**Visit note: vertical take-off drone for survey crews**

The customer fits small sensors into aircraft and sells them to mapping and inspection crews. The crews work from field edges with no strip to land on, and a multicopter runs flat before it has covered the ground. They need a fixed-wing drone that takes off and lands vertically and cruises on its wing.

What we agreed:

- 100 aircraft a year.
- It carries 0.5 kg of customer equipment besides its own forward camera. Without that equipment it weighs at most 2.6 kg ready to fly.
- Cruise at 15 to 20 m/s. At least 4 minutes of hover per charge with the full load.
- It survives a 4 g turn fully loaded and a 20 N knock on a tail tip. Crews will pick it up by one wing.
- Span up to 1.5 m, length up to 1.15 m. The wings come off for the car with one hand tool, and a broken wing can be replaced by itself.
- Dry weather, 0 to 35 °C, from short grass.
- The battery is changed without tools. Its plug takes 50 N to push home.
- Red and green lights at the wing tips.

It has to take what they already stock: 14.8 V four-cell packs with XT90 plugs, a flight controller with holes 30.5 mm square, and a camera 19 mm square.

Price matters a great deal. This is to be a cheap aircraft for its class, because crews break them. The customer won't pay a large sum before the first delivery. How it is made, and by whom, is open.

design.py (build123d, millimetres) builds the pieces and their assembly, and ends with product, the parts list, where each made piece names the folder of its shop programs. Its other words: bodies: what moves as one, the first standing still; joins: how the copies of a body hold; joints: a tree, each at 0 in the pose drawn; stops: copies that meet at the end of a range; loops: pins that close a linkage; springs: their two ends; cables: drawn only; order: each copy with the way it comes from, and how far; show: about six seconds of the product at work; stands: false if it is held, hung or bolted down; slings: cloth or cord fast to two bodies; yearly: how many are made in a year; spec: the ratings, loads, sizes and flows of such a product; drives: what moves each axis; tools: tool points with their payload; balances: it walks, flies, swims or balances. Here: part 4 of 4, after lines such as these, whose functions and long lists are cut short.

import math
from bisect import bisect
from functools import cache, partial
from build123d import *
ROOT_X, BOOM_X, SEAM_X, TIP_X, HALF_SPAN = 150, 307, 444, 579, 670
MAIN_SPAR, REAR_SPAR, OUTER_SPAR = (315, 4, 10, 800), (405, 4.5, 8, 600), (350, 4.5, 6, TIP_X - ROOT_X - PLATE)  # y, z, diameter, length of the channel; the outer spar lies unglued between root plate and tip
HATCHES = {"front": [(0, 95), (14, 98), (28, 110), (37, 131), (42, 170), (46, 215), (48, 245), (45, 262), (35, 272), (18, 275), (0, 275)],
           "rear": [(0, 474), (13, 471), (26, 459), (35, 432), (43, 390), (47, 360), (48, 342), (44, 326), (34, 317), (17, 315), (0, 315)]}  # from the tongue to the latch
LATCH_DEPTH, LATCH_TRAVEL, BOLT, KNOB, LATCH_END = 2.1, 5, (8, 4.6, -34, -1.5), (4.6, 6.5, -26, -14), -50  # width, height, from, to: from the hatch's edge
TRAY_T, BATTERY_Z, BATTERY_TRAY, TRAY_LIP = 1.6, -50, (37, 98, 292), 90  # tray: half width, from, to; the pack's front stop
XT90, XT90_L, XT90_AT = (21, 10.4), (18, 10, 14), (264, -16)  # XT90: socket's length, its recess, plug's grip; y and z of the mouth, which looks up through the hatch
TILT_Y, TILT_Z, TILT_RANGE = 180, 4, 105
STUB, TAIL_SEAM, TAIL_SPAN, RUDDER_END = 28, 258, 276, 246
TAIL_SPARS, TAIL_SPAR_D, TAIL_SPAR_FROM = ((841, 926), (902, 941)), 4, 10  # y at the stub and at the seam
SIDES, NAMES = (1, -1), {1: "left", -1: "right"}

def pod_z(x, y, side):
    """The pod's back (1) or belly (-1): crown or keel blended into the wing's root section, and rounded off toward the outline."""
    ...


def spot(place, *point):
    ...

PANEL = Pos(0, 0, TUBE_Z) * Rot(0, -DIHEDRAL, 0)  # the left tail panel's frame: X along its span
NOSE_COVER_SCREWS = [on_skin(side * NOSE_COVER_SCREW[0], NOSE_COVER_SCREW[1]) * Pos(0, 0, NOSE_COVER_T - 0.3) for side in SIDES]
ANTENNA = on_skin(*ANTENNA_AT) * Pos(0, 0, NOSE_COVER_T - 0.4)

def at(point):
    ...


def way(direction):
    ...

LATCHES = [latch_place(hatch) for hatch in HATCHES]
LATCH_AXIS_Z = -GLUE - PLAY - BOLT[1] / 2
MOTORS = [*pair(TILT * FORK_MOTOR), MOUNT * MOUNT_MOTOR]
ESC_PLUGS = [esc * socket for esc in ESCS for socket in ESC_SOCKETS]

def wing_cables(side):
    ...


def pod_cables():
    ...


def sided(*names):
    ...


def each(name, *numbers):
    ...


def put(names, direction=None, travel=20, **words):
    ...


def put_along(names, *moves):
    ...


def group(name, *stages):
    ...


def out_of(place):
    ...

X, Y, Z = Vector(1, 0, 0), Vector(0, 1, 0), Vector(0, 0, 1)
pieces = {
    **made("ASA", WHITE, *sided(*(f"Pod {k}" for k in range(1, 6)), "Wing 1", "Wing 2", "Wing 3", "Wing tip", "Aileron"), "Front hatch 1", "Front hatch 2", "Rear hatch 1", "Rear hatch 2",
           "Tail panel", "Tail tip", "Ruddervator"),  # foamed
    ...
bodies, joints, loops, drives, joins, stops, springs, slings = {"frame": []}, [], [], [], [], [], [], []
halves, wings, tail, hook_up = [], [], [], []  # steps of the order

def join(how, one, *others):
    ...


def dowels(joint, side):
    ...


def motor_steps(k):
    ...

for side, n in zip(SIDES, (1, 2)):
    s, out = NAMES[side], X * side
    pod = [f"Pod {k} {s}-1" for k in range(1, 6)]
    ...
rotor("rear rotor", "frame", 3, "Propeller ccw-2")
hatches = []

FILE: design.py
for n, (hatch, place) in enumerate(zip(HATCHES, LATCHES), 1):
    name, near, far, toward = f"{hatch} latch", f"{hatch.title()} hatch {3 - n}-1", f"{hatch.title()} hatch {n}-1", Plane(place).y_dir
    bodies[name] = [f"Latch bolt-{n}"]
    joints.append({"name": name, "type": "slide", "on": "frame", "moves": name, "at": at(spot(place, 0, BOLT[2], LATCH_AXIS_Z)), "axis": way(-toward), "range": [0, LATCH_TRAVEL]})
    stops += [{"joint": name, "at": 0, "between": [f"Latch bolt-{n}", near]}, {"joint": name, "at": LATCH_TRAVEL, "between": [f"Latch bolt-{n}", f"Latch case-{n}"]}]
    springs.append({"copy": f"Latch spring-{n}", "from": ["frame", at(spot(place, 0, LATCH_END, LATCH_AXIS_Z))], "to": [name, at(spot(place, 0, BOLT[2], LATCH_AXIS_Z))]})
    join("glue", near, far, f"Latch case-{n}")
    join("snap", f"Latch bolt-{n}", *(f"{pod}-1" for pod in sided(f"Pod {n + 1}")))  # no barb: the sprung bolt slides under the ledge, and the hatch lifts off when it is drawn
    tongue = HATCHES[hatch][0][1]
    hatches += [group(f"{hatch} hatch", put(near), put(far, -toward.dot(Y) * Y), put(f"Latch bolt-{n}", -out_of(place)), put(f"Latch spring-{n}", -out_of(place)), put(f"Latch case-{n}", -out_of(place))),
                put(f"@{hatch} hatch", turn={"at": at((0, tongue, pod_z(0, tongue, 1) - 1)), "axis": way(X), "angle": 8 if n == 1 else -8}, path=[way(toward * 8 + Z * 3), way(Z * 40)])]

join("glue", "Pod 1 left-1", "Pod 1 right-1")
for k in range(2, 6):
    join("glue", f"Pod {k} left-1", f"Pod {k} right-1")
join("press", "Electronics tray-1", *each("Stack insert", 1, 2, 3, 4))
join("glue", "Electronics tray-1", *each("Speed controller", 1, 2, 3))  # on foam tape, which peels off
join("glue", "Battery tray-1", "Battery socket-1", "Airspeed sensor-1", *each("Battery pad", 1, 2))  # the sensor on foam tape
join("press", "Battery socket-1", "Battery plug-1")  # this and the other plugs hold by their sprung contacts and pull out by hand
join("press", "Flight controller-1", *each("Servo plug", *range(1, 12)))
for k in (1, 2, 3):
    join("press", f"Speed controller-{k}", *each("Motor plug", *range(3 * k - 2, 3 * k + 1)))
for strap in each("Battery strap", 1, 2):
    join("tie", strap, "Battery-1")  # through the tray's slots, and closed by hook and loop
join("glue", "Nose-1", "Camera-1", "Pitot tube-1")
join("press", "Pitot tube-1", "Pitot cap-1")
for nut_block, held in zip(each("Nut block", 1, 2), ("Socket insert-1", "Tail insert-1")):
    join("press", nut_block, held)
    join("glue", "Tail tube-1", nut_block)
join("press", "Rear motor mount-1", "Clamp insert-1")
join("clamp", "Rear motor mount-1", "Tail tube-1")
join("snap", "Tail tube-1", "Grommet-1")

order = [
    *halves,
    group("battery tray", put("Battery tray-1"), put(["Battery socket-1", "Airspeed sensor-1", *each("Battery pad", 1, 2)], Z, 40)),
    group("electronics", put("Electronics tray-1"), put(each("Stack insert", 1, 2, 3, 4), Z), put("Power board-1", Z), put(each("Stack spacer", 1, 2, 3, 4), Z), put("Flight controller-1", Z),
          put(each("Stack screw", 1, 2, 3, 4), Z), put(each("Speed controller", 1, 2, 3), Z)),
    put("@left half"), put("@battery tray", -X, 45), put("@electronics", -X, 65), put("Tube socket-1", -X, 20), put(dowels("keel", 1), -X), put("@right half", -X, 70), put("Nose frame-1", -Y),
    group("rear motor", put("Rear motor mount-1"), put("Clamp insert-1", -X), *motor_steps(3)),
    group("front nut", put("Nut block-1"), put("Socket insert-1", Z)), group("rear nut", put("Nut block-2"), put("Tail insert-1", Z)),
    # The tube is in the tail body before the servos, whose leads go down through its slots
    group("tail", put("Tail tube-1"), put("@front nut", -Y, 70), put("@rear nut", Y, 165), put("@rear motor", -Y, 225), put("Clamp washer-1", X), put("Clamp screw-1", X, 30), put("Grommet-1", Z),
          put("Tail body-1", Y, 185), put("Tail screw-1", Z), *tail),
    put("@tail", Y, 120), put("Socket screw-1", Z, 45),
    # All plugs in the pod go in through the rear hatch
    *(put_along(f"Motor plug-{k}", out_of(place) * 9, Vector(-place.position.X / 4, 0, 15), *([-Y * 30] if out_of(place).Y > 0 else []), Z * 70) for k, place in enumerate(ESC_PLUGS, 1)),
    put(each("Servo plug", *range(1, 12, 2)), Z, 70), put(each("Servo plug", *range(2, 12, 2)), Z, 70),
    *wings,
    # A wing's six plugs go in while it stands 45 off the pod; their slack then folds back into its root
    put(["Main spar-1", "Rear spar-1"], X, 570), *hook_up, put(each("Wing screw", 1, 2, 3, 4), Z),
    group("nose cover", put("Nose cover-1"), put("Antenna-1", out_of(ANTENNA)), put("Antenna nut-1", -out_of(ANTENNA))),
    group("nose", put("Nose-1"), put("Camera-1", Y, 85), put("Video transmitter-1", Y, 50), put(each("Transmitter screw", 1, 2, 3, 4), Z, 40), put("Pitot tube-1", -Y, 70), put("@nose cover", out_of(ANTENNA)),
          *(put(f"Nose cover screw-{k}", out_of(place)) for k, place in enumerate(NOSE_COVER_SCREWS, 1))),
    put("@nose", -Y), put(each("Nose screw", 1, 2, 3, 4), -Y, 60),
    put_along("Battery-1", Y * 15 + Z * 12, Z * 23, Y * 5, Z * 70), put(each("Battery strap", 1, 2), in_place="threaded"), put("Battery plug-1", Z, 85),
    *hatches,
    *(put(name, out_of(place)) for propeller, k, place in zip(("Propeller cw-1", "Propeller ccw-1", "Propeller ccw-2"), (1, 2, 3), MOTORS) for name in (propeller, f"Propeller nut-{k}")),
    put(["Pitot cap-1", "Streamer-1"], -Y, 50),
]


def flight(seconds, turns, rear, tilt, roll=0, pitch=0, yaw=0):
    move = {"left rotor": -360 * turns, "right rotor": 360 * turns, "rear rotor": 360 * rear, "left tilt": tilt[0], "right tilt": tilt[1],
            "left aileron servo": roll, "right aileron servo": -roll, "left ruddervator servo": pitch + yaw, "right ruddervator servo": pitch - yaw}
    return {"move": move, "seconds": seconds, "steady": True}


product = {
    "name": "VTOL tilt-rotor drone",
    "yearly": 100,
    "pieces": pieces,
    "bodies": bodies,
    "joins": joins,
    "joints": joints,
    "loops": loops,
    "stops": stops,
    "springs": springs,
    "slings": slings,
    "drives": drives,
    "tools": [{"on": "Battery tray-1", "at": at((0, MAIN_SPAR[0] - 30, BATTERY_Z)), "payload_kg": 0.5}],
    # Rails and loads:
    #   14.8 V from the pack (227 A allowed), by XT90 and 12 AWG to the 90 A power board, and from three pairs of pads by 16 AWG to three 45 A speed controllers
    #     hover 38 A, 52 A with the payload; full throttle 84 A for seconds, which lifts 1.8 times the weight (1.5 with the payload), and 1.55 (1.3) on a half-empty pack
    #     left, rear and right motor: one speed controller each, three 16 AWG phases on 60 A bullets, also at the wing roots; 28 A at full throttle; throttle on a header lead; no encoders or brakes
    #   The 2 x 10 header between the boards brings 5 V, 6 V, 9 V and the pack's volts and amperes up to the flight controller
    #   6 V, 8 A to the servo header, and on through the wing roots' sockets: two tilt, two aileron and two ruddervator servos (1 A each at stall, with their own potentiometers), two lights (20 mA each, on the plus and minus poles)
    #   5 V, 2 A: flight controller, satellite receiver (serial) with compass (I2C) on six cores, radio receiver (serial) and airspeed sensor (I2C) on four, each on its own socket
    #   9 V, 2 A: video transmitter with its fan; it feeds the camera
    #   There is no stop button: the radio's disarm switch and its failsafe cut the throttles, and the XT90 cuts all
    "cables": [*wing_cables(1), *wing_cables(-1), *pod_cables()],
    "order": order,
    "show": [flight(1.2, 2, 2, (90, 90)), flight(0.7, 5, 5, (TILT_RANGE, 75)), flight(0.7, 8, 8, (75, TILT_RANGE)), flight(0.9, 12, 12, (45, 45)), flight(0.9, 16, 14, (0, 0), pitch=23),
             flight(0.6, 19, 14, (0, 0), roll=22, yaw=23), flight(0.8, 23, 14, (0, 0), roll=-22, yaw=-23), flight(0.5, 25, 14, (0, 0))],
    "stands": False,
    "balances": True,
    "spec": {"grams": 2100,
             "size": [2 * HALF_SPAN, None, None], "volts": 14.8,
             "loads": [{"on": "Battery socket-1", "newtons": 50, "way": way(-Z), "at": at((0, *XT90_AT))},  # plugging in
                       {"on": "Tail panel-1", "newtons": 20, "way": way(out_of(PANEL)), "at": at(spot(PANEL, TAIL_SEAM - 10, TAIL_SPARS[0][1], 0))},  # a knock on the tail
                       # Full thrust is 14 N on a fresh pack, at 17,800 of the 21,800 rpm that a motor then turns unloaded
                       *({"on": f"Motor stator-{k}", "newtons": 15, "way": way(out_of(place)), "at": at(place.position)} for k, place in enumerate(MOTORS, 1)),
                       *({"on": f"Wing 2 {NAMES[side]}-1", "newtons": 35, "way": way(Z), "at": at((side * 380, OUTER_SPAR[0] - 15, 0))} for side in SIDES)]},  # lift in a 4 g turn
}
